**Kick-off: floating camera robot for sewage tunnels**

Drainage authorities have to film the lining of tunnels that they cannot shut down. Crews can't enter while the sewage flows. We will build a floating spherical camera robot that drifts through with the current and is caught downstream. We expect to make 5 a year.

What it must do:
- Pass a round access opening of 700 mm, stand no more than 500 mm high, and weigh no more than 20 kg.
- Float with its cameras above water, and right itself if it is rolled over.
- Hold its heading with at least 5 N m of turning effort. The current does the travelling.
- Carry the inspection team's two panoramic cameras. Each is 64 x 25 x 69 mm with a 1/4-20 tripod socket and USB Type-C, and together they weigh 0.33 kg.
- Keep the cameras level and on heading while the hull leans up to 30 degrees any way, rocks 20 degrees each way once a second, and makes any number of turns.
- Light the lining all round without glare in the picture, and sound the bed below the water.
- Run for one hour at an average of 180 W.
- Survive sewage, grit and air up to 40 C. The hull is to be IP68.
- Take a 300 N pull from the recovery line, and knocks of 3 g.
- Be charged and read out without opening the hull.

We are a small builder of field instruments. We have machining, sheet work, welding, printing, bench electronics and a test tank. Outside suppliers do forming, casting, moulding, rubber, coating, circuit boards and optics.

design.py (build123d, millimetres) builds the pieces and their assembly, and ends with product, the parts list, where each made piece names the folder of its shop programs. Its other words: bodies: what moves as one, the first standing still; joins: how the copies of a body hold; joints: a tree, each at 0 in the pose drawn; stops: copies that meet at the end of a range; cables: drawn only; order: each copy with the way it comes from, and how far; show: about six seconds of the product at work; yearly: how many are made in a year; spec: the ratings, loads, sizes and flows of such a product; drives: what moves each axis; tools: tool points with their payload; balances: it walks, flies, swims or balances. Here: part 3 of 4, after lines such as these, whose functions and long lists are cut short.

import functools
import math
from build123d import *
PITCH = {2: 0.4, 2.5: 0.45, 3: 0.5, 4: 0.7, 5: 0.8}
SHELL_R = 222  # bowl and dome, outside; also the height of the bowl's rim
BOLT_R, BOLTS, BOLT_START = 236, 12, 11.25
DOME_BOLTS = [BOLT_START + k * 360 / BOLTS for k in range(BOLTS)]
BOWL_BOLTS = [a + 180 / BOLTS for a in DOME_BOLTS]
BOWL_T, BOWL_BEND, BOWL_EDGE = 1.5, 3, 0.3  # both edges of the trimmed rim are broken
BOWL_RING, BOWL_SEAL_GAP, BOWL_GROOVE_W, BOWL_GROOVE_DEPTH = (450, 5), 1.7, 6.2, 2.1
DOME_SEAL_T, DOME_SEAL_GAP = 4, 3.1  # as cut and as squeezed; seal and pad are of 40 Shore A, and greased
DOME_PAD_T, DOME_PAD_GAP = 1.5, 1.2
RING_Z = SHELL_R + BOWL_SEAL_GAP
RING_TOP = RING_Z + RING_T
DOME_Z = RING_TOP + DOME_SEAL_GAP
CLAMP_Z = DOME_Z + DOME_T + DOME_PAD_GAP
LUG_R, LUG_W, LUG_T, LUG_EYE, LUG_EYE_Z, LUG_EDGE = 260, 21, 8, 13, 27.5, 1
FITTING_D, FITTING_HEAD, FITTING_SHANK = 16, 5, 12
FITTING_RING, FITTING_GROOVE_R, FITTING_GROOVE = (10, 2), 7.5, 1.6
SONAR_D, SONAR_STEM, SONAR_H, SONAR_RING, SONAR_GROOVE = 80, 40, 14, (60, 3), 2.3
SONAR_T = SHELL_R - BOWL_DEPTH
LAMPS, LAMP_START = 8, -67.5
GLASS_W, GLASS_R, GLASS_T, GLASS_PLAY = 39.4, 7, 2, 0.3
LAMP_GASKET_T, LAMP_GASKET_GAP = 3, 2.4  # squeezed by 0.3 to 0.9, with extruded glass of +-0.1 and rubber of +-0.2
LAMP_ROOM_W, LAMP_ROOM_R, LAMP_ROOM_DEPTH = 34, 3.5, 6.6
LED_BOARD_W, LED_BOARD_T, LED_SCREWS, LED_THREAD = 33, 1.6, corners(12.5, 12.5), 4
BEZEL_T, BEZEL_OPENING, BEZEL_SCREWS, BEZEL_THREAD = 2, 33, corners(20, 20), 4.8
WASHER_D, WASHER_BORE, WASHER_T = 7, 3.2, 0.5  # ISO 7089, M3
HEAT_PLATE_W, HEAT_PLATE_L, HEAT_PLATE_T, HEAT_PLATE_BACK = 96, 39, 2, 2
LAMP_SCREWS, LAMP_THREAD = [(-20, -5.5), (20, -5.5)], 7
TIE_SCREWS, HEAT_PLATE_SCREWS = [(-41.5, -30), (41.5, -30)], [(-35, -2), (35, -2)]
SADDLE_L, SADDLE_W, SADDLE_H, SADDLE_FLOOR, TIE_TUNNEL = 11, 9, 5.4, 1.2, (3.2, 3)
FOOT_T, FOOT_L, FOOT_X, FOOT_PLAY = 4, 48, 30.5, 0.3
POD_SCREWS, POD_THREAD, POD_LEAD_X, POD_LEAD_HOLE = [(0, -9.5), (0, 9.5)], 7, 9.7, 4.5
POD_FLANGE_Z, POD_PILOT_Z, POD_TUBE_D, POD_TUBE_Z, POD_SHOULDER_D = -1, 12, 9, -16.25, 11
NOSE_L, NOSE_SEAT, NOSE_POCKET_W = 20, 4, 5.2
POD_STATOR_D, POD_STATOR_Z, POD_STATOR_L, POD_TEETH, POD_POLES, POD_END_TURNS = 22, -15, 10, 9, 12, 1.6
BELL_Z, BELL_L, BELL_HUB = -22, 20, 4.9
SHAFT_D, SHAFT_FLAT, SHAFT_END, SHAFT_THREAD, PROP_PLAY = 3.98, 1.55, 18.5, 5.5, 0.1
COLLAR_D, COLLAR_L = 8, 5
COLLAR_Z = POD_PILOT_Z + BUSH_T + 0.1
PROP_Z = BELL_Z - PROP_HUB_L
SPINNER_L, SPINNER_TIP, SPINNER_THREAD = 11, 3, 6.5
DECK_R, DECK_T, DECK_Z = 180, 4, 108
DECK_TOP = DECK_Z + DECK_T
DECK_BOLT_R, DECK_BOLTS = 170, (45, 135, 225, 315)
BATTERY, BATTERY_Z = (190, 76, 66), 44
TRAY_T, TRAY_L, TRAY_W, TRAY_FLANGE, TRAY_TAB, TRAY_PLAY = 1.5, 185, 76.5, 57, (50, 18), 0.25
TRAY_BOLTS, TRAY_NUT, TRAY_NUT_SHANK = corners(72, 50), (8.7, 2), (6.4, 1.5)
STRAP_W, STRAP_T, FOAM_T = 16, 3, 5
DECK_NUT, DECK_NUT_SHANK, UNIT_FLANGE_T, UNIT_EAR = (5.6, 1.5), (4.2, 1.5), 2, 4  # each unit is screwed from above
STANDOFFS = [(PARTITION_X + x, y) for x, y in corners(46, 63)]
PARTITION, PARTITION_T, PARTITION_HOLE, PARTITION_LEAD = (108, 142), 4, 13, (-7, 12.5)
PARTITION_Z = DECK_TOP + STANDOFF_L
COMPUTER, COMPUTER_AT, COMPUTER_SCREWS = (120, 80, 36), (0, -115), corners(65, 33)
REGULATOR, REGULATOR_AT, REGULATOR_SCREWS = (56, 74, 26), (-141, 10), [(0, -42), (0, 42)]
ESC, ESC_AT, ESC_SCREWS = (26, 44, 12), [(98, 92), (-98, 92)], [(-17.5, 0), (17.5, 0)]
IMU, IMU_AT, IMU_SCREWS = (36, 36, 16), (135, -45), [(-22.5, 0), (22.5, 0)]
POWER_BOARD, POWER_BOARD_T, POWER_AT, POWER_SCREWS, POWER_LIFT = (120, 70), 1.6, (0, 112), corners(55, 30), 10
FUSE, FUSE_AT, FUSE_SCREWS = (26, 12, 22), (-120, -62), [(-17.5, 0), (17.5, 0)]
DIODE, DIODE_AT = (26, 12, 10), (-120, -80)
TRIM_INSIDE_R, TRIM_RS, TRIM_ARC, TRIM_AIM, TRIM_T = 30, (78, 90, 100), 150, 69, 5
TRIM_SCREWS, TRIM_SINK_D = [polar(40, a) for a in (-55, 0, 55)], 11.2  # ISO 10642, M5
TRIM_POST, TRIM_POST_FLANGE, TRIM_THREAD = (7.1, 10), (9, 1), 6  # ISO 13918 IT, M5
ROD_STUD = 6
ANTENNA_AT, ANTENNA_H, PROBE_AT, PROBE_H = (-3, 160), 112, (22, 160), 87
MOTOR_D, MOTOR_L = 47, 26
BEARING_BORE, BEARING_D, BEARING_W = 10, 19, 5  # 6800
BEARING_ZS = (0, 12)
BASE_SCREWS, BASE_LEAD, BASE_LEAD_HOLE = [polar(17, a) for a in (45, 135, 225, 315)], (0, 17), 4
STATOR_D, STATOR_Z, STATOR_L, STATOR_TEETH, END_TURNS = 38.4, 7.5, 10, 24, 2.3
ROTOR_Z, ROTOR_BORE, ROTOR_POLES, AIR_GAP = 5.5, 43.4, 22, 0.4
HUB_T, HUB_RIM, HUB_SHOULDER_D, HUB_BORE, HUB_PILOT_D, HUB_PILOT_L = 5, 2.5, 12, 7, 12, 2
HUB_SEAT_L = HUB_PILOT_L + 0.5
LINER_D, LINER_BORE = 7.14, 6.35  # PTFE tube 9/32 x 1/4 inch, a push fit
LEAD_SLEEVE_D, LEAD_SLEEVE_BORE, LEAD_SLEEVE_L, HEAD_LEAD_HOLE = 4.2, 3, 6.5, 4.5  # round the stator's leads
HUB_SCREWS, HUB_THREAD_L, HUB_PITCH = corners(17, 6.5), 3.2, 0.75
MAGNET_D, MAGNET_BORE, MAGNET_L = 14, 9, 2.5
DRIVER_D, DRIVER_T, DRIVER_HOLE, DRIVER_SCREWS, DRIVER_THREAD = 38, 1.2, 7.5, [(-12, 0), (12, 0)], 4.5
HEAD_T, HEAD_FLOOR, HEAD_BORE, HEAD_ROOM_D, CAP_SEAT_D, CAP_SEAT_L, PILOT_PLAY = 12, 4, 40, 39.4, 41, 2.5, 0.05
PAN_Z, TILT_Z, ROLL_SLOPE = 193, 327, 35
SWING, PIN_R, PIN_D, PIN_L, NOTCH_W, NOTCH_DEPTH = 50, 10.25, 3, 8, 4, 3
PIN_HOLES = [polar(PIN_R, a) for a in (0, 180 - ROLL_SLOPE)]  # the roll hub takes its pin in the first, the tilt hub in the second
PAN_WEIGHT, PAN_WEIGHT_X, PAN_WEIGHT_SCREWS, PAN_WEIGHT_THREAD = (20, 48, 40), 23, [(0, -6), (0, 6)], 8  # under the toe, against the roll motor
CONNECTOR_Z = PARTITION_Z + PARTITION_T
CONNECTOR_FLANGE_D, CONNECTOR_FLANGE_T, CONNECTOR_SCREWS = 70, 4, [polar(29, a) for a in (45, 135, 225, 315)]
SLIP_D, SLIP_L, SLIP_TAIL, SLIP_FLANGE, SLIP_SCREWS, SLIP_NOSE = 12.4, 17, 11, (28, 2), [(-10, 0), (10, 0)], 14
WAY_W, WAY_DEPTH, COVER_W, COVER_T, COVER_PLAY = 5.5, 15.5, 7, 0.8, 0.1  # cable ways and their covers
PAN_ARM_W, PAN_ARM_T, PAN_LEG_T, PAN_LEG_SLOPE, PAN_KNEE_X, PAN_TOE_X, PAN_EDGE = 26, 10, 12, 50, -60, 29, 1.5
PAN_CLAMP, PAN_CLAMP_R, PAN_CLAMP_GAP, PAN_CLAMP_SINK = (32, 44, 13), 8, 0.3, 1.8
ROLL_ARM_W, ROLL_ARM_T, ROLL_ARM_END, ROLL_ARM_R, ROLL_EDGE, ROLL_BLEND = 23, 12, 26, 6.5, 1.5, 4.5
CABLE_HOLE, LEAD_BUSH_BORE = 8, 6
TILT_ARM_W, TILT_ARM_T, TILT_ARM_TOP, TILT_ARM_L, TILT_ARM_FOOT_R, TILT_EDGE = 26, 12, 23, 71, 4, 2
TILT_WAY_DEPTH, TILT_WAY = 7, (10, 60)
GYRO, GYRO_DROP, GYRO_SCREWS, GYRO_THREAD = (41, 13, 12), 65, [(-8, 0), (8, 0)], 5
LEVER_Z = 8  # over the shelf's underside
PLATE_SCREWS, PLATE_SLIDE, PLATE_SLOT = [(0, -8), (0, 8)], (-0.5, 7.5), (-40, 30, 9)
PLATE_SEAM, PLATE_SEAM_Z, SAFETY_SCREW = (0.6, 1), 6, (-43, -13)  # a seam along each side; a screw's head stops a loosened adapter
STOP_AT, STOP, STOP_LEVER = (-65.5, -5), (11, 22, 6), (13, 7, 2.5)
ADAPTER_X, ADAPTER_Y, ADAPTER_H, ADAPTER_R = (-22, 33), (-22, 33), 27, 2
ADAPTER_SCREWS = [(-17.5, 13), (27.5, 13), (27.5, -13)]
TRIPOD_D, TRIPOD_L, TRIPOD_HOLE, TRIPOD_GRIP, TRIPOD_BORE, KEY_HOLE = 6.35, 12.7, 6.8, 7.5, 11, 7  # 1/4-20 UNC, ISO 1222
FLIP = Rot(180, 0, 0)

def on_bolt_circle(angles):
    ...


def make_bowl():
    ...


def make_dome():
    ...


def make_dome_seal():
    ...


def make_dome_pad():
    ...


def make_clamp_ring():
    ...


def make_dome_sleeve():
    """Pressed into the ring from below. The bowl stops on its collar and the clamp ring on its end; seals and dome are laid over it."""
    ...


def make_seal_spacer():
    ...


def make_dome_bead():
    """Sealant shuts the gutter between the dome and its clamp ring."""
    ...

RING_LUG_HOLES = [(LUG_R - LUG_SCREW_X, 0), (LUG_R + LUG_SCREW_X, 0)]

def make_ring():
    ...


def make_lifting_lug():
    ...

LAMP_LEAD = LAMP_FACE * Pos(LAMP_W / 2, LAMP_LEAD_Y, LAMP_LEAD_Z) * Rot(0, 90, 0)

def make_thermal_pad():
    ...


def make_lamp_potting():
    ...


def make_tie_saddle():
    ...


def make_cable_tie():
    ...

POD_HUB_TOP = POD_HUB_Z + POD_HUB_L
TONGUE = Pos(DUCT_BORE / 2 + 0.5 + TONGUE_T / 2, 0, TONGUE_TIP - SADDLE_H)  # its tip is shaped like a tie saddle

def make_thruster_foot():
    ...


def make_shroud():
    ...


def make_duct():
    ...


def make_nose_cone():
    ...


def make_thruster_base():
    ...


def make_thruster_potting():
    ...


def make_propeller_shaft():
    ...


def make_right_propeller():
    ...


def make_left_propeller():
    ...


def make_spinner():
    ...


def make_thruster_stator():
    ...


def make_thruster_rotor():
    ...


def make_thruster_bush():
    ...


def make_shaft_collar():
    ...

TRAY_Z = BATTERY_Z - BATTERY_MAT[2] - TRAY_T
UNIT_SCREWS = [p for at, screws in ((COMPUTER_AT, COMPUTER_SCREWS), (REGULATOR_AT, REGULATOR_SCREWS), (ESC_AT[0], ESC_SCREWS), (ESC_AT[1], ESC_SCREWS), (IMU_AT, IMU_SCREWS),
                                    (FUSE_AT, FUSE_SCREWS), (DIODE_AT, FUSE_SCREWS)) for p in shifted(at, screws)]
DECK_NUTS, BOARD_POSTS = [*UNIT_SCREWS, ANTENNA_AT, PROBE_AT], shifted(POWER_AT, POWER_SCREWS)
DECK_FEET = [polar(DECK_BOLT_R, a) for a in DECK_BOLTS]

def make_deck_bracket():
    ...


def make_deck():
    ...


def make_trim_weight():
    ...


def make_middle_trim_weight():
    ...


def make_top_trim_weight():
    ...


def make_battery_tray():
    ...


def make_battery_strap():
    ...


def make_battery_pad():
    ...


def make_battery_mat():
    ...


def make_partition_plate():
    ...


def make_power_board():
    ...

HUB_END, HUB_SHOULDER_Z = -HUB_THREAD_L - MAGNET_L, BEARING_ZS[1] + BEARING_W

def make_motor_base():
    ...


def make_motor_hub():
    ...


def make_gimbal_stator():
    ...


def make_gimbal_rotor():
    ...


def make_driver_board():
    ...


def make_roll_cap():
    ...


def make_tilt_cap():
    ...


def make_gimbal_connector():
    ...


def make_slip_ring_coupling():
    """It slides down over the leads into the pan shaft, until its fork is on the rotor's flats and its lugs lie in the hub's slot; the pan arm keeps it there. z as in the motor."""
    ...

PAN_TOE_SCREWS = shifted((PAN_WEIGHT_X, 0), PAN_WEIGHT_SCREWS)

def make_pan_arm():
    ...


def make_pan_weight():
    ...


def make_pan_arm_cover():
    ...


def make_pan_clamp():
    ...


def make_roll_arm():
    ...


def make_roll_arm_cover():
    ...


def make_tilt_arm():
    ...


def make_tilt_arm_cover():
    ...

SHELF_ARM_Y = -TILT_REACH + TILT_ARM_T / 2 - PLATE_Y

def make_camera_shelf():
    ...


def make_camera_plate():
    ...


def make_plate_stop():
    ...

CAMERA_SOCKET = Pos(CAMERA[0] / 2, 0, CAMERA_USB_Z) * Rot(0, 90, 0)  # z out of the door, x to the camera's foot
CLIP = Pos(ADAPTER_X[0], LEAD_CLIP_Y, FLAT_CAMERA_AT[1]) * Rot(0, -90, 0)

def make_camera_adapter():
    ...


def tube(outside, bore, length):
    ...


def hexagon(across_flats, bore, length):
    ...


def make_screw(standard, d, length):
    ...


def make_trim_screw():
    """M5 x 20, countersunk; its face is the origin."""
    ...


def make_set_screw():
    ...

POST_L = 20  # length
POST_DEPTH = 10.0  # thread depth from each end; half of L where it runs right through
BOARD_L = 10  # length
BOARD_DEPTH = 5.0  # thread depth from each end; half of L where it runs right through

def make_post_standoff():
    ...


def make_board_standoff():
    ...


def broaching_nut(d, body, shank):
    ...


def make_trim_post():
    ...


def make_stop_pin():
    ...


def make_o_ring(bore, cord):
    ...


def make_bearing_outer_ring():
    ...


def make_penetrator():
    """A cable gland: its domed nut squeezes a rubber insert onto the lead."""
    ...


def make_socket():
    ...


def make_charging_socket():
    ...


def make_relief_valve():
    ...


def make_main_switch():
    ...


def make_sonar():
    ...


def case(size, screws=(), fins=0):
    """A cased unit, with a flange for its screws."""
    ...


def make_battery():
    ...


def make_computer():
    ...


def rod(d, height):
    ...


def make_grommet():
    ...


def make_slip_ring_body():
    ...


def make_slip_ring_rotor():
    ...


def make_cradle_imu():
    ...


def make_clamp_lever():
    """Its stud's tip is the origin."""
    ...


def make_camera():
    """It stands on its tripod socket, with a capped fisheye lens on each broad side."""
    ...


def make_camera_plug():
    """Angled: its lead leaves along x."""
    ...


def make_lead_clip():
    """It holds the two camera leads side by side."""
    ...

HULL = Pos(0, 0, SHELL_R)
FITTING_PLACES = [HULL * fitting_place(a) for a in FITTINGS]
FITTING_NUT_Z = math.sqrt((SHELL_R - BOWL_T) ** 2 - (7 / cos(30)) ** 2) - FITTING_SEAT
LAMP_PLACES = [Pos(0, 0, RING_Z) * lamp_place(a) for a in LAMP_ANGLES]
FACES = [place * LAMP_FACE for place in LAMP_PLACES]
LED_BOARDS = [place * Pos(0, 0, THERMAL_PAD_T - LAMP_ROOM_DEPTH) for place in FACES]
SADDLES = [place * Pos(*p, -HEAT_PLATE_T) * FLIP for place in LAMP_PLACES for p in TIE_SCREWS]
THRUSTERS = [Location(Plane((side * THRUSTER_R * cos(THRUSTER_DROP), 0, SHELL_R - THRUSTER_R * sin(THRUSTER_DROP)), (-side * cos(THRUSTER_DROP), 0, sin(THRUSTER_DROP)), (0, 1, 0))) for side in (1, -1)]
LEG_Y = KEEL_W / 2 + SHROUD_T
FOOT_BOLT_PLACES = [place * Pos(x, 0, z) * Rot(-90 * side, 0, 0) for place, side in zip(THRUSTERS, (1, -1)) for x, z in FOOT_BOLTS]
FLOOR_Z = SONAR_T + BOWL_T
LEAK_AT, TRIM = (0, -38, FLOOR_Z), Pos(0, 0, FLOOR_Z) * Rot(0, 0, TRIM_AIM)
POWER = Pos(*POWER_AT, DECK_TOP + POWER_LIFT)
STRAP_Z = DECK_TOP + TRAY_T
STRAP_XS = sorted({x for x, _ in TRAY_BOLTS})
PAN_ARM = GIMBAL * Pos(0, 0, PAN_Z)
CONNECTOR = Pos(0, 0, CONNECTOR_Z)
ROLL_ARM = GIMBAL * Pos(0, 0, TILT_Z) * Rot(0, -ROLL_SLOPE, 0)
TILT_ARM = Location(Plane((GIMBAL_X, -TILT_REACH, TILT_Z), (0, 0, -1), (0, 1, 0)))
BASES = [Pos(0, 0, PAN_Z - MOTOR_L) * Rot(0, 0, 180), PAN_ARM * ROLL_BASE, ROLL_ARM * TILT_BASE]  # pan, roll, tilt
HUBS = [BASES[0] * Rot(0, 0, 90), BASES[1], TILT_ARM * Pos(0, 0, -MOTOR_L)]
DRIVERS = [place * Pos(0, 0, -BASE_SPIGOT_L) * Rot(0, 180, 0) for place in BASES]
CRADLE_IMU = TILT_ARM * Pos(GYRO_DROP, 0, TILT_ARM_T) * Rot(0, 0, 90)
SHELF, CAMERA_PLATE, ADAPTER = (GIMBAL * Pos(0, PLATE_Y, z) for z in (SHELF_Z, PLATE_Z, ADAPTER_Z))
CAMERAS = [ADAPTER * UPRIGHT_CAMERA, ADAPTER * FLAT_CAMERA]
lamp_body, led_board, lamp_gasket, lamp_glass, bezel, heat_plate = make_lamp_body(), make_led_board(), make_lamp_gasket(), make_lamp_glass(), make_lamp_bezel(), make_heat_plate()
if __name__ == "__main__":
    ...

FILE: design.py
    thermal_pad, potting, saddle, tie, washer = make_thermal_pad(), make_lamp_potting(), make_tie_saddle(), make_cable_tie(), tube(WASHER_D, WASHER_BORE, WASHER_T)
    foot, shroud, duct, nose, pod_base, shaft, spinner = make_thruster_foot(), make_shroud(), make_duct(), make_nose_cone(), make_thruster_base(), make_propeller_shaft(), make_spinner()
    pod_stator, pod_potting, pod_rotor, bush, collar, set_screw = make_thruster_stator(), make_thruster_potting(), make_thruster_rotor(), make_thruster_bush(), make_shaft_collar(), make_set_screw()
    motor_base, motor_hub, stator, rotor, driver = make_motor_base(), make_motor_hub(), make_gimbal_stator(), make_gimbal_rotor(), make_driver_board()
    inner_ring, outer_ring, preload_nut, magnet = tube(12.9, BEARING_BORE, BEARING_W), make_bearing_outer_ring(), hexagon(12, BEARING_BORE, 2), tube(MAGNET_D, MAGNET_BORE, MAGNET_L)
    liner, sleeve = tube(LINER_D, LINER_BORE, MOTOR_L + HUB_PILOT_L - HUB_END), tube(LEAD_SLEEVE_D, LEAD_SLEEVE_BORE, LEAD_SLEEVE_L)
    penetrator, fitting_ring, fitting_nut = make_penetrator(), make_o_ring(*FITTING_RING), hexagon(14, 10, 3)
    bracket, strap, pad, controller, camera, camera_plug = make_deck_bracket(), make_battery_strap(), make_battery_pad(), case(ESC, ESC_SCREWS, 5), make_camera(), make_camera_plug()
    nut_m3, standoff_m3, standoff_m4 = hexagon(5.5, 3, 4), make_board_standoff(), make_post_standoff()
    tray_nut, deck_nut = broaching_nut(4, TRAY_NUT, TRAY_NUT_SHANK), broaching_nut(3, DECK_NUT, DECK_NUT_SHANK)
    dome_sleeve, seal_spacer, trim_post, trim_screw, stop_pin = make_dome_sleeve(), make_seal_spacer(), make_trim_post(), make_trim_screw(), make_stop_pin()
    screw = functools.cache(make_screw)

    assembly = Compound(children=[
        # hull
        HULL * make_bowl(),  # Bowl-1
        Pos(0, 0, (SHELL_R + RING_Z + BOWL_GROOVE_DEPTH) / 2) * make_o_ring(*BOWL_RING),  # Bowl seal-1
        Pos(0, 0, RING_Z) * make_ring(),  # Ring-1
        Pos(0, 0, RING_TOP + (DOME_SEAL_GAP - DOME_SEAL_T) / 2) * make_dome_seal(),  # Dome seal-1
        Pos(0, 0, DOME_Z) * make_dome(),  # Dome-1
        Pos(0, 0, CLAMP_Z - (DOME_PAD_GAP + DOME_PAD_T) / 2) * make_dome_pad(),  # Dome pad-1
        Pos(0, 0, CLAMP_Z) * make_clamp_ring(),  # Clamp ring-1
        Pos(0, 0, DOME_Z) * make_dome_bead(),  # Dome bead-1
        *[Pos(*p, RING_Z) * dome_sleeve for p in on_bolt_circle(DOME_BOLTS)],  # Dome sleeve
        *[Pos(*p, SHELL_R) * seal_spacer for p in on_bolt_circle(BOWL_BOLTS)],  # Seal spacer
        *[Pos(*p, SHELL_R - BOWL_T) * FLIP * screw("ISO4762", 4, 8) for p in on_bolt_circle(BOWL_BOLTS)],  # Bowl screw
        *[Pos(*p, SHELL_R - BOWL_T) * FLIP * screw("ISO4762", 5, 22) for p in on_bolt_circle(DOME_BOLTS)],  # Dome screw
        Pos(LUG_R, 0, RING_TOP) * Rot(90, 0, 0) * make_lifting_lug(),  # Lifting lug-1
        *[Pos(*p, RING_Z) * FLIP * screw("ISO4762", 4, 12) for p in RING_LUG_HOLES],  # Lug screw
        *[place * penetrator for place in FITTING_PLACES[:3]],  # Penetrator
        FITTING_PLACES[3] * make_main_switch(),  # Main switch-1
        FITTING_PLACES[4] * make_socket(),  # Bulkhead socket-1
        FITTING_PLACES[5] * make_charging_socket(),  # Charging socket-1
        FITTING_PLACES[6] * make_relief_valve(),  # Relief valve-1
        *[place * Pos(0, 0, FITTING_GROOVE / 2) * fitting_ring for place in FITTING_PLACES],  # Fitting O-ring
        *[place * Pos(0, 0, FITTING_NUT_Z) * FLIP * fitting_nut for place in FITTING_PLACES],  # Fitting nut
        Pos(0, 0, SONAR_T) * make_sonar(),  # Sonar-1
        Pos(0, 0, SONAR_T - SONAR_GROOVE / 2) * make_o_ring(*SONAR_RING),  # Sonar O-ring-1
        Pos(0, 0, FLOOR_Z) * hexagon(50, SONAR_STEM, 6),  # Sonar nut-1
        Pos(*LEAK_AT) * case((14, 8, 4)),  # Leak probe-1
        # lamps
        *[place * lamp_body for place in LAMP_PLACES],  # Lamp body
        *[place * Pos(0, 0, -LAMP_ROOM_DEPTH) * thermal_pad for place in FACES],  # Thermal pad
        *[place * led_board for place in LED_BOARDS],  # LED board
        *[place * Pos(*p, LED_BOARD_T) * screw("ISO7045", 2, 5) for place in LED_BOARDS for p in LED_SCREWS],  # LED board screw
        *[place * LAMP_LEAD * potting for place in LAMP_PLACES],  # Lamp potting
        *[place * Pos(0, 0, -GLASS_T - (LAMP_GASKET_GAP + LAMP_GASKET_T) / 2) * lamp_gasket for place in FACES],  # Lamp gasket
        *[place * Pos(0, 0, -GLASS_T) * lamp_glass for place in FACES],  # Lamp glass
        *[place * bezel for place in FACES],  # Lamp bezel
        *[place * Pos(*p, BEZEL_T) * washer for place in FACES for p in BEZEL_SCREWS],  # Bezel washer
        *[place * Pos(*p, BEZEL_T + WASHER_T) * screw("ISO4762", 3, 6) for place in FACES for p in BEZEL_SCREWS],  # Bezel screw
        *[place * Pos(0, 0, -HEAT_PLATE_T) * heat_plate for place in LAMP_PLACES],  # Heat plate
        *[place * Pos(*p, -HEAT_PLATE_T) * FLIP * screw("ISO7380", 3, 6) for place in LAMP_PLACES for p in HEAT_PLATE_SCREWS],  # Heat plate screw
        *[place * Pos(*p, -HEAT_PLATE_T) * FLIP * screw("ISO7380", 3, 12) for place in LAMP_PLACES for p in LAMP_SCREWS],  # Lamp screw
        *[place * saddle for place in SADDLES],  # Tie saddle
        *[place * Pos(0, 0, SADDLE_FLOOR) * screw("ISO7380", 3, 8) for place in SADDLES],  # Saddle screw
        *[place * tie for place in SADDLES + [thruster * TONGUE for thruster in THRUSTERS]],  # Cable tie
        # thrusters, right and left
        *[place * Rot(90, 0, 0) * Pos(0, 0, -FOOT_T / 2) * foot for place in THRUSTERS],  # Thruster foot
        *[place * shroud for place in THRUSTERS],  # Shroud
        *[place * duct for place in THRUSTERS],  # Duct
        *[place * Pos(0, 0, LEG_Y) * screw("ISO4762", 3, 20) for place in FOOT_BOLT_PLACES],  # Foot bolt

        *[place * Pos(0, 0, -LEG_Y) * FLIP * nut_m3 for place in FOOT_BOLT_PLACES],  # Foot nut
        *[place * pod_base for place in THRUSTERS],  # Thruster base
        *[place * end * bush for place in THRUSTERS for end in (Pos(0, 0, POD_TUBE_Z) * FLIP, Pos(0, 0, POD_PILOT_Z))],  # Thruster bush
        *[place * Pos(0, 0, POD_STATOR_Z) * pod_stator for place in THRUSTERS],  # Thruster stator
        *[place * pod_potting for place in THRUSTERS],  # Thruster potting
        *[place * Pos(0, 0, BELL_Z) * pod_rotor for place in THRUSTERS],  # Thruster rotor
        *[place * shaft for place in THRUSTERS],  # Propeller shaft
        *[place * Pos(0, 0, COLLAR_Z) * collar for place in THRUSTERS],  # Shaft collar
        *[place * Pos(SHAFT_FLAT + 3, 0, COLLAR_Z + COLLAR_L / 2) * Rot(0, 90, 0) * set_screw for place in THRUSTERS],  # Collar set screw
        *[place * Pos(0, 0, POD_HUB_TOP) * nose for place in THRUSTERS],  # Nose cone
        *[place * Pos(*p, POD_HUB_TOP + NOSE_SEAT) * screw("ISO4762", 2.5, 20) for place in THRUSTERS for p in POD_SCREWS],  # Nose screw
        THRUSTERS[0] * Pos(0, 0, PROP_Z) * make_right_propeller(),  # Right propeller-1
        THRUSTERS[1] * Pos(0, 0, PROP_Z) * make_left_propeller(),  # Left propeller-1
        *[place * Pos(0, 0, PROP_Z) * FLIP * spinner for place in THRUSTERS],  # Spinner
        # deck
        *[Rot(0, 0, a) * Pos(DECK_BOLT_R, 0, DECK_Z) * bracket for a in DECK_BOLTS],  # Deck bracket
        Pos(0, 0, DECK_Z) * make_deck(),  # Deck-1
        *[Pos(*p, DECK_TOP) * screw("ISO4762", 4, 8) for p in DECK_FEET],  # Deck screw
        *[Pos(*p, DECK_Z) * deck_nut for p in DECK_NUTS],  # Deck nut
        *[TRIM * Pos(*p) * trim_post for p in TRIM_SCREWS],  # Trim post
        TRIM * Pos(0, 0, TRIM_POST[1]) * make_trim_weight(),  # Trim weight-1
        TRIM * Pos(0, 0, TRIM_POST[1] + TRIM_T) * make_middle_trim_weight(),  # Middle trim weight-1
        TRIM * Pos(0, 0, TRIM_POST[1] + 2 * TRIM_T) * make_top_trim_weight(),  # Top trim weight-1
        *[TRIM * Pos(*p, TRIM_POST[1] + len(TRIM_RS) * TRIM_T) * trim_screw for p in TRIM_SCREWS],  # Trim screw
        Pos(0, 0, TRAY_Z) * make_battery_tray(),  # Battery tray-1
        Pos(0, 0, TRAY_Z + TRAY_T) * make_battery_mat(),  # Battery mat-1
        Pos(0, 0, BATTERY_Z) * make_battery(),  # Battery-1
        *[Pos(x, 0, (BATTERY_Z + BATTERY[2] + STRAP_Z - FOAM_T) / 2) * pad for x in STRAP_XS],  # Battery pad
        *[Pos(x, 0, STRAP_Z) * strap for x in STRAP_XS],  # Battery strap
        *[Pos(*p, STRAP_Z + STRAP_T) * screw("ISO4762", 4, 12) for p in TRAY_BOLTS],  # Tray bolt
        *[Pos(*p, DECK_Z) * tray_nut for p in TRAY_BOLTS],  # Tray nut
        *[Pos(*p, DECK_TOP) * standoff_m4 for p in STANDOFFS],  # Partition standoff
        Pos(*COMPUTER_AT, DECK_TOP) * make_computer(),  # Computer-1
        Pos(*REGULATOR_AT, DECK_TOP) * case(REGULATOR, REGULATOR_SCREWS, 7),  # Lamp regulator-1
        *[Pos(*p, DECK_Z) * FLIP * screw("ISO4762", 4, 12) for p in STANDOFFS],  # Unit screw M4
        *[Pos(*p, DECK_TOP) * controller for p in ESC_AT],  # Speed controller
        Pos(*IMU_AT, DECK_TOP) * case(IMU, IMU_SCREWS),  # Hull IMU-1
        Pos(*FUSE_AT, DECK_TOP) * case(FUSE, FUSE_SCREWS),  # Charging fuse-1
        Pos(*DIODE_AT, DECK_TOP) * case(DIODE, FUSE_SCREWS),  # Charging diode-1
        Pos(*ANTENNA_AT, DECK_TOP) * rod(7, ANTENNA_H),  # Antenna-1
        Pos(*PROBE_AT, DECK_TOP) * rod(5, PROBE_H),  # Humidity probe-1
        *[Pos(*p, DECK_TOP) * standoff_m3 for p in BOARD_POSTS],  # Board standoff
        *[place * screw("ISO4762", 3, 8) for place in [Pos(*p, DECK_Z) * FLIP for p in BOARD_POSTS] + [Pos(*p, DECK_TOP + UNIT_FLANGE_T) for p in UNIT_SCREWS]],  # Unit screw M3
        POWER * make_power_board(),  # Power board-1
        *[POWER * Pos(*p, POWER_BOARD_T) * screw("ISO7045", 3, 6) for p in POWER_SCREWS],  # Power board screw
        Pos(0, 0, PARTITION_Z) * make_partition_plate(),  # Partition plate-1
        Pos(*PARTITION_LEAD, PARTITION_Z) * make_grommet(),  # Grommet-1
        *[Pos(*p, CONNECTOR_Z) * screw("ISO4762", 4, 12) for p in STANDOFFS],  # Partition screw
        # gimbal motors: pan, roll, tilt
        *[place * motor_base for place in BASES],  # Motor base
        *[place * Pos(0, 0, STATOR_Z) * stator for place in BASES],  # Gimbal stator
        *[place * Pos(*BASE_LEAD, -HEAD_FLOOR) * sleeve for place in BASES],  # Lead sleeve
        *[place * Pos(0, 0, z) * outer_ring for place in BASES for z in BEARING_ZS],  # Bearing outer ring
        *[place * Pos(0, 0, z) * inner_ring for place in HUBS for z in BEARING_ZS],  # Bearing inner ring
        *[place * motor_hub for place in HUBS],  # Motor hub
        *[place * Pos(*p, MOTOR_L - PIN_L) * stop_pin for place, p in zip(HUBS[1:], PIN_HOLES)],  # Stop pin
        *[place * Pos(0, 0, ROTOR_Z) * rotor for place in HUBS],  # Gimbal rotor
        *[place * FLIP * preload_nut for place in HUBS],  # Preload nut
        *[place * Pos(0, 0, HUB_END) * liner for place in HUBS[1:]],  # Shaft liner
        *[place * Pos(0, 0, -HUB_THREAD_L) * FLIP * magnet for place in HUBS],  # Encoder magnet
        *[place * Pos(*p, -HEAD_FLOOR) * FLIP * screw("ISO7380", 2.5, 8) for place in BASES for p in BASE_SCREWS],  # Motor screw
        *[place * driver for place in DRIVERS],  # Driver board
        *[place * Pos(*p, DRIVER_T) * screw("ISO7045", 2, 5) for place in DRIVERS for p in DRIVER_SCREWS],  # Driver board screw
        # gimbal links
        CONNECTOR * Rot(0, 0, 180) * make_gimbal_connector(),  # Gimbal connector-1
        *[CONNECTOR * Pos(*p, CONNECTOR_FLANGE_T) * screw("ISO4762", 4, 8) for p in CONNECTOR_SCREWS],  # Connector screw
        CONNECTOR * make_slip_ring_body(),  # Slip ring body-1
        CONNECTOR * Pos(0, 0, SLIP_FLANGE[1]) * make_slip_ring_rotor(),  # Slip ring rotor-1
        Pos(0, 0, PAN_Z - MOTOR_L) * make_slip_ring_coupling(),  # Slip ring coupling-1
        *[CONNECTOR * Pos(*p, SLIP_FLANGE[1]) * screw("ISO7380", 2.5, 6) for p in SLIP_SCREWS],  # Slip ring screw
        PAN_ARM * make_pan_arm(),  # Pan arm-1
        PAN_ARM * Pos(0, PAN_ARM_W / 2, 0) * Rot(90, 0, 0) * make_pan_arm_cover(),  # Pan arm cover-1
        Pos(0, 0, PAN_Z) * make_pan_clamp(),  # Pan clamp-1
        PAN_ARM * Pos(PAN_WEIGHT_X, 0) * make_pan_weight(),  # Pan weight-1
        *[PAN_ARM * Pos(*p, PAN_ARM_T) * screw("ISO7380", 3, 16) for p in PAN_TOE_SCREWS],  # Weight screw
        BASES[1] * Pos(0, 0, -HEAD_T) * FLIP * make_roll_cap(),  # Roll cap-1
        ROLL_ARM * make_roll_arm(),  # Roll arm-1
        ROLL_ARM * Pos(0, 0, -ROLL_ARM_W / 2) * make_roll_arm_cover(),  # Roll arm cover-1
        BASES[2] * Pos(0, 0, -HEAD_T) * FLIP * make_tilt_cap(),  # Tilt cap-1
        TILT_ARM * make_tilt_arm(),  # Tilt arm-1
        TILT_ARM * Pos(0, 0, HUB_SEAT_L) * tube(CABLE_HOLE, LEAD_BUSH_BORE, TILT_ARM_T - TILT_WAY_DEPTH - HUB_SEAT_L),  # Lead bush-1
        TILT_ARM * Pos(0, 0, TILT_ARM_T - COVER_T) * make_tilt_arm_cover(),  # Tilt arm cover-1
        *[place * Pos(*p, MOTOR_L + grip) * screw("ISO7380", 3, 16) for place, grip in zip(HUBS, (PAN_CLAMP[2] - PAN_CLAMP_SINK, ROLL_ARM_T, TILT_ARM_T)) for p in HUB_SCREWS],  # Hub screw
        CRADLE_IMU * make_cradle_imu(),  # Cradle IMU-1
        *[CRADLE_IMU * Pos(*p, GYRO[2]) * screw("ISO7380", 2.5, 16) for p in GYRO_SCREWS],  # Cradle IMU screw
        SHELF * make_camera_shelf(),  # Camera shelf-1
        SHELF * Pos(TILT_ARM_W / 2, SHELF_ARM_Y, LEVER_Z) * Rot(0, 90, 0) * make_clamp_lever(),  # Clamp lever-1
        CAMERA_PLATE * make_camera_plate(),  # Camera plate-1
        *[SHELF * Pos(*p) * FLIP * screw("ISO7380", 4, 16) for p in PLATE_SCREWS],  # Plate screw
        ADAPTER * Pos(*STOP_AT) * make_plate_stop(),  # Plate stop-1
        ADAPTER * Pos(*STOP_AT, STOP[2]) * screw("ISO7380", 3, 12),  # Stop screw-1
        ADAPTER * Pos(*SAFETY_SCREW) * screw("ISO7380", 3, 6),  # Safety screw-1
        ADAPTER * make_camera_adapter(),  # Camera adapter-1
        *[ADAPTER * Pos(*p, ADAPTER_H) * screw("ISO7380", 3, 35) for p in ADAPTER_SCREWS],  # Adapter screw
        *[place * camera for place in CAMERAS],  # Camera
        *[place * Pos(0, 0, -TRIPOD_GRIP) * FLIP * screw("UNC", TRIPOD_D, TRIPOD_L) for place in CAMERAS],  # Camera screw
        *[place * CAMERA_SOCKET * camera_plug for place in CAMERAS],  # Camera plug
        ADAPTER * CLIP * make_lead_clip(),  # Lead clip-1
    ])


# ================================================================ Product
def point(place, *xyz):
    return tuple((place * Pos(*xyz)).position)


def way(place, *xyz):
    """A direction of that place, in the product's frame."""
    return [round(b - a, 6) for a, b in zip(place.position, point(place, *xyz))]


def copies(piece, first, count=1):
    return [f"{piece}-{first + k}" for k in range(count)]


def thread(male, d, pitch, start, end, at=(0, 0)):
    return {"male": male, "d": d, "pitch": pitch, "from": [*at, start], "to": [*at, end]}


def made(folder, material, finish, **more):
    return {"folder": folder, "material": material, "finish": finish, **more}


def bought(name, material, finish, grams, **more):
    return {"bought": name, "material": material, "finish": finish, "grams": grams, **more}


def stainless(name):
    return {"bought": name, "material": "stainless steel 316", "finish": "stainless steel"}


ALUMINIUM, SHEET_ALUMINIUM, STAINLESS = "aluminium 6061-T6", "aluminium 5052-H32", "stainless steel 316"
SILVER, BLACK = "anodised aluminium", "#1e1f22 anodised"
FITTING_THREAD, ROD_THREAD = [thread(True, 10, 1, -FITTING_SHANK, 0)], [thread(True, 3, PITCH[3], -ROD_STUD, 0)]
GIMBAL_MOTOR = "frameless outer-rotor gimbal motor 47 x 10, 24 slots, 22 poles, 16 V, 4.5 ohm, 0.25 N m at 1.6 A"
THRUSTER_MOTOR = "flooded brushless outrunner motor 2210, coated, 500 KV, 16 V, 0.1 N m at 6 A"
SLIP_RING = "capsule slip ring 12.4 mm, 18 ways, 2 A, eight of them wired for two USB 2.0 lines, rotor with two flats"

PIECES = {
    "Bowl": made("bowl", STAINLESS, "stainless steel"),
    "Bowl seal": {"bought": "ORING 450x5", "material": "rubber EPDM"},  # 50 Shore A
    "Ring": made("ring", ALUMINIUM, SILVER),
    "Dome seal": made("dome_seal", "rubber EPDM", "black rubber"),
    "Dome": made("dome", "acrylic", "clear"),
    "Dome pad": made("dome_pad", "rubber EPDM", "#c9a876 rubber"),
    "Clamp ring": made("clamp_ring", ALUMINIUM, SILVER),
    "Dome sleeve": made("dome_sleeve", STAINLESS, "stainless steel"),
    "Seal spacer": made("seal_spacer", STAINLESS, "stainless steel"),
    "Dome bead": bought("white silicone sealant, neutral, cured in place", "silicone", "white plastic", 26),
    "Lifting lug": made("lifting_lug", ALUMINIUM, SILVER),
    "Bowl screw": stainless("ISO4762 M4x8"), "Dome screw": stainless("ISO4762 M5x22"), "Lug screw": stainless("ISO4762 M4x12"),
    "Penetrator": bought("cable gland M10 x 1, polyamide, for cable 4 mm, IP68", "pa66", "black plastic", 3, threads=FITTING_THREAD),
    "Main switch": bought("sealed rotary switch M10 x 1, 120 V, 5 A, IP68", STAINLESS, "red paint", 22, threads=FITTING_THREAD),
    "Bulkhead socket": bought("bulkhead connector M10 x 1, 8 pins, for Ethernet, with cap, IP68", "stainless steel 316 and neoprene", "black rubber", 20, threads=FITTING_THREAD),
    "Charging socket": bought("bulkhead connector M10 x 1, 2 pins, 10 A, keyed, with cap, IP68", "stainless steel 316 and neoprene", "black rubber", 17, threads=FITTING_THREAD),
    "Relief valve": bought("pressure relief valve M10 x 1, opens at 0.2 bar", STAINLESS, "stainless steel", 20, threads=FITTING_THREAD),
    "Fitting O-ring": {"bought": "ORING 10x2", "material": "rubber EPDM"},
    "Fitting nut": bought("thin panel nut M10x1, hexagon 14, 3 thick, stainless", STAINLESS, "stainless steel", 2.2, threads=[thread(False, 10, 1, 0, 3)]),
    "Sonar": bought("through-hull sonar transducer M40 x 1.5, 450 kHz, 12 to 18 V, 4 W", "urethane and brass", "black plastic", 140, threads=[thread(True, SONAR_STEM, 1.5, 0, SONAR_H)]),
    "Sonar O-ring": {"bought": "ORING 60x3", "material": "rubber EPDM"},
    "Sonar nut": bought("locknut M40 x 1.5, hexagon 50, 6 thick, brass", "brass", "nickel", 45, threads=[thread(False, SONAR_STEM, 1.5, 0, 6)]),
    "Leak probe": bought("leak sensor probe, self-adhesive, 5 V", "ABS", "blue plastic", 1),
    "Lamp body": made("lamp_body", ALUMINIUM, SILVER),
    "LED board": made("led_board", "FR4", "white plastic"),
    "Thermal pad": made("thermal_pad", "silicone", "grey rubber"),
    "Lamp gasket": made("lamp_gasket", "silicone", "grey rubber"),
    "Lamp glass": made("lamp_glass", "acrylic", "clear"),
    "Lamp bezel": made("lamp_bezel", ALUMINIUM, SILVER),
    "Heat plate": made("heat_plate", ALUMINIUM, SILVER),
    "Lamp potting": bought("white silicone sealant, cured in place", "silicone", "white plastic", 1.2),
    "Tie saddle": bought("cable tie saddle 11 x 9 for M3, nylon", "pa66", "white plastic", 0.4),
    "Cable tie": bought("cable tie 2.5 x 100, nylon, 80 N", "pa66", "black plastic", 0.1, flexible=True),
    "LED board screw": stainless("ISO7045 M2x5"), "Bezel screw": stainless("ISO4762 M3x6"), "Bezel washer": stainless("ISO7089 M3"),
    "Lamp screw": stainless("ISO7380 M3x12"), "Saddle screw": stainless("ISO7380 M3x8"), "Heat plate screw": stainless("ISO7380 M3x6"),
    "Thruster foot": made("thruster_foot", STAINLESS, "stainless steel"),
    "Shroud": made("shroud", STAINLESS, "stainless steel"),
    "Duct": made("duct", "PA12", "#79b41c plastic"),
    "Nose cone": made("nose_cone", "PA12", "black plastic"),
    "Thruster base": made("thruster_base", ALUMINIUM, BLACK),
    "Propeller shaft": made("propeller_shaft", STAINLESS, "stainless steel", threads=[thread(True, 3, PITCH[3], PROP_Z - SHAFT_THREAD, PROP_Z + 0.2)]),
    "Right propeller": made("right_propeller", "PA12", "#8c2418 plastic"),
    "Left propeller": made("left_propeller", "PA12", "#8c2418 plastic"),
    "Spinner": made("spinner", ALUMINIUM, "#b02a22 anodised", threads=[thread(False, 3, PITCH[3], 0, SPINNER_THREAD)]),
    "Thruster stator": bought(THRUSTER_MOTOR, "laminated steel and copper, epoxy-coated", "dark green plastic", 24),
    "Thruster rotor": bought(THRUSTER_MOTOR, "coated steel with neodymium magnets", "black paint", 28),
    "Thruster potting": bought("polyurethane potting resin for underwater cable joints, cured in place", "polyurethane resin", "black plastic", 1),
    "Thruster bush": bought("flanged plain bush 4 x 5.5 x 4, flange 9.5, acetal, for use under water", "acetal (POM) with solid lubricant", "dark grey plastic", 0.12),
    "Shaft collar": bought("shaft collar 4 x 8 x 5, stainless", STAINLESS, "stainless steel", 1.4, threads=[{"male": False, "d": 3, "pitch": PITCH[3], "from": [2, 0, COLLAR_L / 2], "to": [COLLAR_D / 2, 0, COLLAR_L / 2]}]),
    "Collar set screw": stainless("ISO4026 M3x3"), "Nose screw": stainless("ISO4762 M2.5x20"), "Foot bolt": stainless("ISO4762 M3x20"), "Foot nut": stainless("ISO10511 M3"),
    "Deck bracket": made("deck_bracket", STAINLESS, "stainless steel"),
    "Deck": made("deck", "phenolic laminate", "#3d4238 plastic"),
    "Trim weight": made("trim_weight", STAINLESS, "stainless steel"),
    "Middle trim weight": made("middle_trim_weight", STAINLESS, "stainless steel"),
    "Top trim weight": made("top_trim_weight", STAINLESS, "stainless steel"),
    "Trim post": bought("weld stud with inside thread M5, 7.1 x 10, ISO 13918 IT, stainless", STAINLESS, "stainless steel", 2.3, threads=[thread(False, 5, PITCH[5], TRIM_POST[1], TRIM_POST[1] - TRIM_THREAD)]),
    "Battery tray": made("battery_tray", SHEET_ALUMINIUM, "aluminium"),
    "Battery strap": made("battery_strap", ALUMINIUM, "aluminium"),
    "Battery pad": made("battery_pad", "foam", "black foam"),
    "Battery mat": made("battery_mat", "rubber EPDM", "black rubber"),
    "Partition plate": made("partition_plate", ALUMINIUM, BLACK),
    "Power board": made("power_board", "FR4", "green plastic"),
    "Battery": bought("lithium-ion battery pack 4S, 14.8 V, 20 Ah, 40 A, with protection board and thermistor", "lithium cells in shrink sleeve", "blue plastic", 1900),
    "Computer": bought("fanless industrial computer 9 to 24 V, 15 W, with Wi-Fi, Ethernet and two USB ports of 1.5 A", "aluminium", "dark grey paint", 520),
    "Lamp regulator": bought("DC-DC regulator 10 to 18 V in, 28 V 3 A out, with enable input", "aluminium", "aluminium", 210),
    "Speed controller": bought("brushless speed controller, reversing, 7 to 26 V, 20 A", "aluminium", BLACK, 30),
    "Hull IMU": bought("inertial sensor IMU, 9 axes, 5 V", "aluminium", "orange paint", 30),
    "Charging fuse": bought("fuse holder with mini blade fuse 5 A, 32 V", "pa66", "black plastic", 8),
    "Charging diode": bought("ideal diode module, cased, 5 to 28 V, 10 A", "pa66", "black plastic", 6),
    "Antenna": bought("rod antenna 2.4 GHz", "ABS", "#b8281e plastic", 9, threads=ROD_THREAD),
    "Humidity probe": bought("temperature and humidity sensor probe, 5 V", "ABS", "white plastic", 6, threads=ROD_THREAD),
    "Partition standoff": bought("hexagon standoff M4 x 20, female-female, 7 across flats, brass", "brass", "brass", 5.57, threads=[thread(False, 4, PITCH[4], end, POST_DEPTH) for end in (0, POST_L)]),
    "Board standoff": bought("hexagon standoff M3 x 10, female-female, 5.5 across flats, brass", "brass", "brass", 1.76, threads=[thread(False, 3, PITCH[3], end, BOARD_DEPTH) for end in (0, BOARD_L)]),
    "Tray nut": bought("broaching nut M4 for laminate, knurled shank for a 6.4 hole", "stainless steel 303", "stainless steel", 0.9, threads=[thread(False, 4, PITCH[4], -TRAY_NUT[1], TRAY_NUT_SHANK[1])]),
    "Deck nut": bought("broaching nut M3 for laminate, knurled shank for a 4.2 hole", "stainless steel 303", "stainless steel", 0.3, threads=[thread(False, 3, PITCH[3], -DECK_NUT[1], DECK_NUT_SHANK[1])]),
    "Deck screw": stainless("ISO4762 M4x8"), "Trim screw": stainless("ISO10642 M5x20"), "Tray bolt": stainless("ISO4762 M4x12"), "Unit screw M4": stainless("ISO4762 M4x12"),
    "Unit screw M3": stainless("ISO4762 M3x8"), "Power board screw": stainless("ISO7045 M3x6"), "Partition screw": stainless("ISO4762 M4x12"),
    "Motor base": made("motor_base", ALUMINIUM, BLACK),
    "Motor hub": made("motor_hub", "aluminium 7075-T6", BLACK),
    "Driver board": made("driver_board", "FR4", "green plastic"),
    "Gimbal stator": bought(GIMBAL_MOTOR, "laminated steel and copper", "copper", 62),
    "Gimbal rotor": bought(GIMBAL_MOTOR, "steel ring with neodymium magnets", "black paint", 52),
    "Bearing outer ring": {"bought": "BEARING 6800"}, "Bearing inner ring": {"bought": "BEARING 6800"}, "Stop pin": {"bought": "ISO2338 3x8"},
    "Preload nut": bought("thin panel nut M10x0.75, hexagon 12, 2 thick, brass", "brass", "nickel", 0.9, threads=[thread(False, 10, HUB_PITCH, 0, 2)]),
    "Shaft liner": bought("PTFE tube 7.14 x 6.35, cut to length", "PTFE", "white plastic", 0.6),
    "Lead sleeve": bought("silicone sleeve 4.2 x 3, cut to length", "silicone", "white plastic", 0.05),
    "Grommet": bought("rubber grommet 8 x 5.5 for a 4 mm plate", "rubber EPDM", "black rubber", 0.3),
    "Encoder magnet": bought("ring magnet 14 x 9 x 2.5, magnetised across, neodymium", "neodymium", "nickel", 1.7),
    "Motor screw": stainless("ISO7380 M2.5x8"), "Driver board screw": stainless("ISO7045 M2x5"), "Hub screw": {"bought": "ISO7380 M3x16", "finish": "blackened steel"},
    "Gimbal connector": made("gimbal_connector", ALUMINIUM, BLACK),
    "Slip ring body": bought(SLIP_RING, "ABS", "black plastic", 9), "Slip ring rotor": bought(SLIP_RING, "ABS", "black plastic", 3),
    "Slip ring coupling": made("slip_ring_coupling", ALUMINIUM, BLACK),
    "Lead bush": bought("silicone tube 8.5 x 6.5, cut to length", "silicone", "white plastic", 0.07),
    "Connector screw": stainless("ISO4762 M4x8"), "Slip ring screw": stainless("ISO7380 M2.5x6"),
    "Pan arm": made("pan_arm", ALUMINIUM, BLACK), "Pan arm cover": made("pan_arm_cover", SHEET_ALUMINIUM, BLACK), "Pan clamp": made("pan_clamp", ALUMINIUM, BLACK),
    "Pan weight": made("pan_weight", "mild steel S235", "black paint"), "Weight screw": {"bought": "ISO7380 M3x16", "finish": "blackened steel"},
    "Roll arm": made("roll_arm", ALUMINIUM, BLACK), "Roll arm cover": made("roll_arm_cover", SHEET_ALUMINIUM, BLACK), "Roll cap": made("roll_cap", ALUMINIUM, BLACK),
    "Tilt arm": made("tilt_arm", ALUMINIUM, BLACK), "Tilt arm cover": made("tilt_arm_cover", SHEET_ALUMINIUM, BLACK), "Tilt cap": made("tilt_cap", ALUMINIUM, BLACK),
    "Camera shelf": made("camera_shelf", ALUMINIUM, BLACK),
    "Camera plate": made("camera_plate", ALUMINIUM, BLACK),
    "Plate stop": made("plate_stop", "PA12", "black plastic"),
    "Camera adapter": made("camera_adapter", ALUMINIUM, SILVER),
    "Cradle IMU": bought("inertial sensor IMU, 6 axes, cased, 5 to 18 V, I2C at 5 V", "ABS", "black plastic", 9),
    "Clamp lever": bought("clamping lever M4 x 10, lever 19 mm", STAINLESS, "stainless steel", 10, threads=[thread(True, 4, PITCH[4], 0, 10)]),
    "Camera": bought("panoramic 360 camera 64 x 25 x 69 with two fisheye lenses and recorder, live view and supply by USB, 5 V, 5 W", "PC", "#26262a plastic", 163, threads=[thread(False, TRIPOD_D, 1.27, 0, 6.5)]),
    "Camera screw": bought("socket cap screw 1/4-20 UNC x 1/2", STAINLESS, "stainless steel", 5.5, threads=[thread(True, TRIPOD_D, 1.27, 0, -TRIPOD_L)]),
    "Camera plug": bought("angled USB Type-C plug, to solder", "PVC and steel", "black plastic", 1.5),
    "Lead clip": bought("cable clip 8 x 10, self-adhesive, nylon", "pa66", "black plastic", 0.3),
    "Cradle IMU screw": stainless("ISO7380 M2.5x16"), "Plate screw": stainless("ISO7380 M4x16"), "Stop screw": stainless("ISO7380 M3x12"), "Adapter screw": stainless("ISO7380 M3x35"),
    "Safety screw": {"bought": "ISO7380 M3x6", "finish": "blackened steel"},
}


# ---------------------------------------------------------------- Bodies and joins
def motor_fixed(n):
    return [f"Motor base-{n}", f"Gimbal stator-{n}", f"Lead sleeve-{n}", f"Driver board-{n}", *copies("Bearing outer ring", 2 * n - 1, 2), *copies("Motor screw", 4 * n - 3, 4), *copies("Driver board screw", 2 * n - 1, 2)]


def motor_turning(n):
    return [f"Motor hub-{n}", f"Gimbal rotor-{n}", f"Preload nut-{n}", f"Encoder magnet-{n}", *copies("Bearing inner ring", 2 * n - 1, 2), *copies("Hub screw", 4 * n - 3, 4)]


def thruster_turning(n, propeller_name):
    return [f"{piece}-{n}" for piece in ("Propeller shaft", "Thruster rotor", "Shaft collar", "Collar set screw", "Spinner")] + [propeller_name]


PROPELLERS = ["Right propeller-1", "Left propeller-1"]
BODIES = {
    "hull": ["Bowl-1"],
    "pan link": [*motor_turning(1), "Slip ring rotor-1", "Slip ring coupling-1", "Pan arm-1", "Pan arm cover-1", "Pan clamp-1", "Pan weight-1", *copies("Weight screw", 1, 2), "Roll cap-1", *motor_fixed(2)],
    "roll link": [*motor_turning(2), "Shaft liner-1", "Stop pin-1", "Roll arm-1", "Roll arm cover-1", "Tilt cap-1", *motor_fixed(3)],
    "tilt link": [*motor_turning(3), "Shaft liner-2", "Stop pin-2", "Tilt arm-1", "Lead bush-1", "Tilt arm cover-1", "Cradle IMU-1", *copies("Cradle IMU screw", 1, 2), "Camera shelf-1", "Clamp lever-1", "Camera plate-1", *copies("Plate screw", 1, 2),
                  "Plate stop-1", "Stop screw-1", "Camera adapter-1", *copies("Adapter screw", 1, 3), *copies("Camera", 1, 2), *copies("Camera screw", 1, 2), *copies("Camera plug", 1, 2), "Lead clip-1", "Safety screw-1"],
    "right rotor": thruster_turning(1, PROPELLERS[0]),
    "left rotor": thruster_turning(2, PROPELLERS[1]),
}
# Screws and fitting nuts are set with threadlocker. Outside the hull, sleeves and screws in aluminium are set with an insulating sealing paste,
# which also fills the clamp ring's holes over the screws' ends. Neither is listed
JOINS = [
    *[[piece, "Bowl-1", "weld"] for piece in copies("Thruster foot", 1, 2) + copies("Deck bracket", 1, 4)],  # TIG fillets, leg 2
    *[[post, "Bowl-1", "weld"] for post in copies("Trim post", 1, 3)],  # capacitor discharge
    *[[sleeve_name, "Ring-1", "press"] for sleeve_name in copies("Dome sleeve", 1, BOLTS)],
    *[[spacer_name, "Ring-1", "glue"] for spacer_name in copies("Seal spacer", 1, BOLTS)],
    ["Dome bead-1", "Clamp ring-1", "glue"],
    ["Leak probe-1", "Bowl-1", "glue"],
    *[[nut, "Deck-1", "press"] for nut in copies("Tray nut", 1, 4) + copies("Deck nut", 1, len(DECK_NUTS))],
    *[[f"Lamp potting-{n}", f"Lamp body-{n}", "glue"] for n in range(1, LAMPS + 1)],
    *[[f"Cable tie-{n}", f"Tie saddle-{n}", "tie"] for n in range(1, 2 * LAMPS + 1)],
    *[[f"Cable tie-{2 * LAMPS + n}", f"Duct-{n}", "tie"] for n in (1, 2)],
    *[[f"Thruster potting-{n}", f"Thruster base-{n}", "glue"] for n in (1, 2)],
    *[[f"Battery pad-{n}", f"Battery strap-{n}", "glue"] for n in (1, 2)],
    ["Battery mat-1", "Battery tray-1", "glue"],
    *[join for n in (1, 2) for join in ([f"Thruster stator-{n}", f"Thruster base-{n}", "glue"], [f"Propeller shaft-{n}", f"Thruster rotor-{n}", "press"],
                                        *[[bush_name, f"Thruster base-{n}", "press"] for bush_name in copies("Thruster bush", 2 * n - 1, 2)])],
    *[join for n in (1, 2, 3) for join in ([f"Gimbal stator-{n}", f"Motor base-{n}", "glue"], [f"Gimbal rotor-{n}", f"Motor hub-{n}", "glue"], [f"Encoder magnet-{n}", f"Motor hub-{n}", "glue"],
                                           *[[f"Bearing outer ring-{k}", f"Motor base-{n}", "press"] for k in (2 * n - 1, 2 * n)],
                                           *[[f"Bearing inner ring-{k}", f"Motor hub-{n}", "press"] for k in (2 * n - 1, 2 * n)])],  # inner rings: a push fit, which the nut draws along
    *[[f"Lead sleeve-{n}", f"Motor base-{n}", "press"] for n in (1, 2, 3)],
    ["Lead bush-1", "Tilt arm-1", "press"],
    *[[f"Camera plug-{n}", f"Camera-{n}", "snap"] for n in (1, 2)],  # the latch springs of a Type-C plug
    ["Lead clip-1", "Camera adapter-1", "glue"],
    *[[f"Preload nut-{n}", f"Motor hub-{n}", "glue"] for n in (1, 2, 3)],  # threadlocker
    *[[f"{piece}-{n}", f"Motor hub-{n + 1}", "press"] for piece in ("Shaft liner", "Stop pin") for n in (1, 2)],
    *[[f"Spinner-{n}", f"Propeller shaft-{n}", "glue"] for n in (1, 2)],  # threadlocker, since the thrusters reverse
    ["Roll cap-1", "Pan arm-1", "glue"], ["Tilt cap-1", "Roll arm-1", "glue"],  # silicone, which lets go when the cap is lifted
    *[[f"{arm} cover-1", f"{arm}-1", "glue"] for arm in ("Pan arm", "Roll arm", "Tilt arm")],  # silicone, which peels off to change a lead
]

# ---------------------------------------------------------------- Order of assembly
WORLD = Location()


def put(names, place=WORLD, side=(0, 0, 1), travel=40):
    return {"put": [names] if isinstance(names, str) else names, "from": way(place, *side), "travel": travel}


def first(name):
    return {"put": [name]}


def group(name, *steps):
    return {"group": name, "steps": list(steps)}


BELOW = (0, 0, -1)


def fitting_steps():
    names = [*copies("Penetrator", 1, 3), "Main switch-1", "Bulkhead socket-1", "Charging socket-1", "Relief valve-1"]
    for n, (name, place) in enumerate(zip(names, FITTING_PLACES), 1):
        yield group(f"fitting {n}", first(name), put(f"Fitting O-ring-{n}", place, BELOW, 20))
        yield put(f"@fitting {n}", place)
        yield put(f"Fitting nut-{n}", place, BELOW, 30)


def thruster_steps(n):
    place = THRUSTERS[n - 1]
    yield group(f"rotor {n}", first(f"Thruster rotor-{n}"), put(f"Propeller shaft-{n}", place, BELOW, 45))
    yield group(f"pod {n}", first(f"Thruster base-{n}"), put(f"Thruster stator-{n}", place, BELOW), {"put": [f"Thruster potting-{n}"], "in_place": "poured"},
                put(f"Thruster bush-{2 * n - 1}", place, BELOW), put(f"Thruster bush-{2 * n}", place),
                put(f"@rotor {n}", place, BELOW), put(f"Shaft collar-{n}", place), put(f"Collar set screw-{n}", place, (1, 0, 0), 15))
    yield group(f"thruster {n}", first(f"Duct-{n}"), put(f"@pod {n}", place, BELOW, 70), put(f"Nose cone-{n}", place), put(copies("Nose screw", 2 * n - 1, 2), place, travel=45),
                put(PROPELLERS[n - 1], place, BELOW), put(f"Spinner-{n}", place, BELOW), put(f"Shroud-{n}", place, BELOW, 90))
    yield put(f"@thruster {n}", place, (-1, 0, 0))
    yield put(copies("Foot bolt", 2 * n - 1, 2), FOOT_BOLT_PLACES[2 * n - 1])
    yield put(copies("Foot nut", 2 * n - 1, 2), FOOT_BOLT_PLACES[2 * n - 1], BELOW)
    yield {"put": [f"Cable tie-{2 * LAMPS + n}"], "in_place": "tied"}


def lamp_group(n):
    face = FACES[n - 1]
    return group(f"lamp {n}", first(f"Lamp body-{n}"), put(f"Thermal pad-{n}", face), put(f"LED board-{n}", face), put(copies("LED board screw", 4 * n - 3, 4), face))


def lamp_closing(n):
    face = FACES[n - 1]
    yield {"put": [f"Lamp potting-{n}"], "in_place": "poured"}
    yield from (put(f"{piece}-{n}", face) for piece in ("Lamp gasket", "Lamp glass"))
    yield put(f"Lamp bezel-{n}", travel=50)
    yield from (put(copies(piece, 4 * n - 3, 4), face) for piece in ("Bezel washer", "Bezel screw"))


def lamp_steps(n):
    yield put(f"Heat plate-{n}", side=BELOW)
    yield put(copies("Heat plate screw", 2 * n - 1, 2), side=BELOW)
    yield put(copies("Tie saddle", 2 * n - 1, 2), side=BELOW)
    yield put(copies("Saddle screw", 2 * n - 1, 2), side=BELOW)
    yield put(f"@lamp {n}")
    yield put(copies("Lamp screw", 2 * n - 1, 2), side=BELOW)


def motor_groups(n):
    """The hub is pressed into the front bearing against a tube, which reaches its inner ring through the empty rear seat.
    The rear bearing follows, pushed by a sleeve that bears on both its rings, while the fixture backs the hub's face and grips the base's rim."""
    place = BASES[n - 1]
    bearing = lambda k: [f"Bearing outer ring-{k}", f"Bearing inner ring-{k}"]
    yield group(f"hub {n}", first(f"Motor hub-{n}"), put(f"Gimbal rotor-{n}", place, BELOW), *([put([f"Shaft liner-{n - 1}", f"Stop pin-{n - 1}"], place)] if n > 1 else []))
    yield group(f"motor {n}", first(f"Motor base-{n}"), put(bearing(2 * n), place), put(f"Lead sleeve-{n}", place, BELOW), put(f"Gimbal stator-{n}", place),
                put(f"@hub {n}", place), put(bearing(2 * n - 1), place, BELOW), put(f"Preload nut-{n}", place, BELOW), put(f"Encoder magnet-{n}", place, BELOW))

def motor_steps(n):
    place = BASES[n - 1]
    yield put(f"@motor {n}", place)
    yield put(copies("Motor screw", 4 * n - 3, 4), place, BELOW)


def driver_steps(n):
    place = BASES[n - 1]
    yield put(f"Driver board-{n}", place, BELOW)
    yield put(copies("Driver board screw", 2 * n - 1, 2), place, BELOW)


ORDER = [
    first("Bowl-1"),
    *[put(f"Thruster foot-{n}", THRUSTERS[n - 1], (-1, 0, 0)) for n in (1, 2)],
    put(copies("Deck bracket", 1, 4), travel=130), put(copies("Trim post", 1, 3), travel=230),
    group("sonar", first("Sonar-1"), put("Sonar O-ring-1")), put("@sonar", side=BELOW), put("Sonar nut-1", travel=230), put("Leak probe-1", travel=230),
    *[put(plate, travel=230) for plate in ("Trim weight-1", "Middle trim weight-1", "Top trim weight-1")], put(copies("Trim screw", 1, 3), travel=230),
    *fitting_steps(),
    *[group(f"strap {n}", first(f"Battery strap-{n}"), put(f"Battery pad-{n}", side=BELOW)) for n in (1, 2)],
    group("deck", first("Deck-1"), put(copies("Tray nut", 1, 4) + copies("Deck nut", 1, len(DECK_NUTS)), side=BELOW),
          put(copies("Partition standoff", 1, 4) + copies("Board standoff", 1, 4)), put(copies("Unit screw M4", 1, 4) + copies("Unit screw M3", 1, 4), side=BELOW),
          put("Battery tray-1", travel=100), put("Battery mat-1", travel=100), put("Battery-1", travel=100), put("@strap 1"), put("@strap 2"), put(copies("Tray bolt", 1, 4))),
    put("@deck", travel=190), put(copies("Deck screw", 1, 4), travel=130),
    put(["Computer-1", "Lamp regulator-1", *copies("Speed controller", 1, 2), "Hull IMU-1", "Charging fuse-1", "Charging diode-1", "Antenna-1", "Humidity probe-1", "Power board-1"], travel=130),
    put(copies("Unit screw M3", 5, len(UNIT_SCREWS)) + copies("Power board screw", 1, 4), travel=130),
    # The lamps go on the ring open. Their leads are then threaded through its slots, soldered and tied; only then is each lamp potted and closed
    *[lamp_group(n) for n in range(1, LAMPS + 1)],
    group("lamp ring", first("Ring-1"), put(copies("Dome sleeve", 1, BOLTS), side=BELOW), put("Lifting lug-1"), put(copies("Lug screw", 1, 2), side=BELOW),
          *[step for n in range(1, LAMPS + 1) for step in lamp_steps(n)], {"put": copies("Cable tie", 1, 2 * LAMPS), "in_place": "tied"},
          *[step for n in range(1, LAMPS + 1) for step in lamp_closing(n)],
          put(copies("Seal spacer", 1, BOLTS), side=BELOW), put("Bowl seal-1", side=BELOW)),  # grease keeps the O-ring in its groove
    put("@lamp ring"), put(copies("Bowl screw", 1, BOLTS), side=BELOW, travel=SHELL_R + 20),
    *thruster_steps(1), *thruster_steps(2),  # their leads go in through the glands, and onto their controllers, while the hull is open
    *motor_groups(1), *motor_groups(2), *motor_groups(3),
    group("pan drive", first("Gimbal connector-1"), *motor_steps(1), *driver_steps(1)),
    group("pan arm", first("Pan arm-1"), put("Pan weight-1", side=BELOW), put(copies("Weight screw", 1, 2)), *motor_steps(2)),
    group("roll arm", first("Roll arm-1"), *motor_steps(3)),
    group("tilt arm", first("Tilt arm-1"), put("Lead bush-1", TILT_ARM, BELOW), put("Cradle IMU-1", TILT_ARM), put(copies("Cradle IMU screw", 1, 2), TILT_ARM), put("Tilt arm cover-1", TILT_ARM),
          put("Camera shelf-1", travel=75), put("Clamp lever-1", side=(1, 0, 0)),
          put("Camera plate-1"), put(copies("Plate screw", 1, 2), side=BELOW), put("Plate stop-1"), put(["Stop screw-1", "Safety screw-1"])),
    group("cameras", first("Camera adapter-1"), put("Camera-2", CAMERAS[1]), {"put": ["Camera screw-2"], "path": [[0, -14, 0], [0, 0, -40]]},
          put("Camera-1"), put("Camera screw-1", side=BELOW, travel=50), put("Lead clip-1", CLIP)),
    # The slip ring's leads are threaded on as each arm is added. Once they lie in their ways, the covers follow, and the slit driver boards go on over them
    group("gimbal", first("Partition plate-1"), put("Grommet-1"), put(["Slip ring body-1", "Slip ring rotor-1"]), put(copies("Slip ring screw", 1, 2)),
          put("@pan drive"), put("Slip ring coupling-1"), put(copies("Connector screw", 1, 4), travel=60),
          put("@pan arm", travel=60), put("Pan arm cover-1", side=(0, 1, 0)), put("Pan clamp-1", travel=90), put(copies("Hub screw", 1, 4), travel=90),
          put("@roll arm", BASES[1], travel=80), put(copies("Hub screw", 5, 4), BASES[1], travel=150), put("Roll arm cover-1", ROLL_ARM, BELOW),
          put("@tilt arm", TILT_ARM, travel=80), put(copies("Hub screw", 9, 4), TILT_ARM, travel=90),
          put("@cameras", travel=60), put(copies("Adapter screw", 1, 3), travel=120), *[put(f"Camera plug-{n}", place * CAMERA_SOCKET, travel=20) for n, place in enumerate(CAMERAS, 1)],
          *driver_steps(2), *driver_steps(3), put("Roll cap-1", BASES[1], BELOW), put("Tilt cap-1", BASES[2], BELOW)),
    put("@gimbal", travel=140), put(copies("Partition screw", 1, 4), travel=160),
    put("Dome seal-1", travel=200), put("Dome-1", travel=200), put("Dome pad-1", travel=240), put("Clamp ring-1", travel=240), put(copies("Dome screw", 1, BOLTS), side=BELOW, travel=SHELL_R + 20),
    {"put": ["Dome bead-1"], "in_place": "poured"},
]
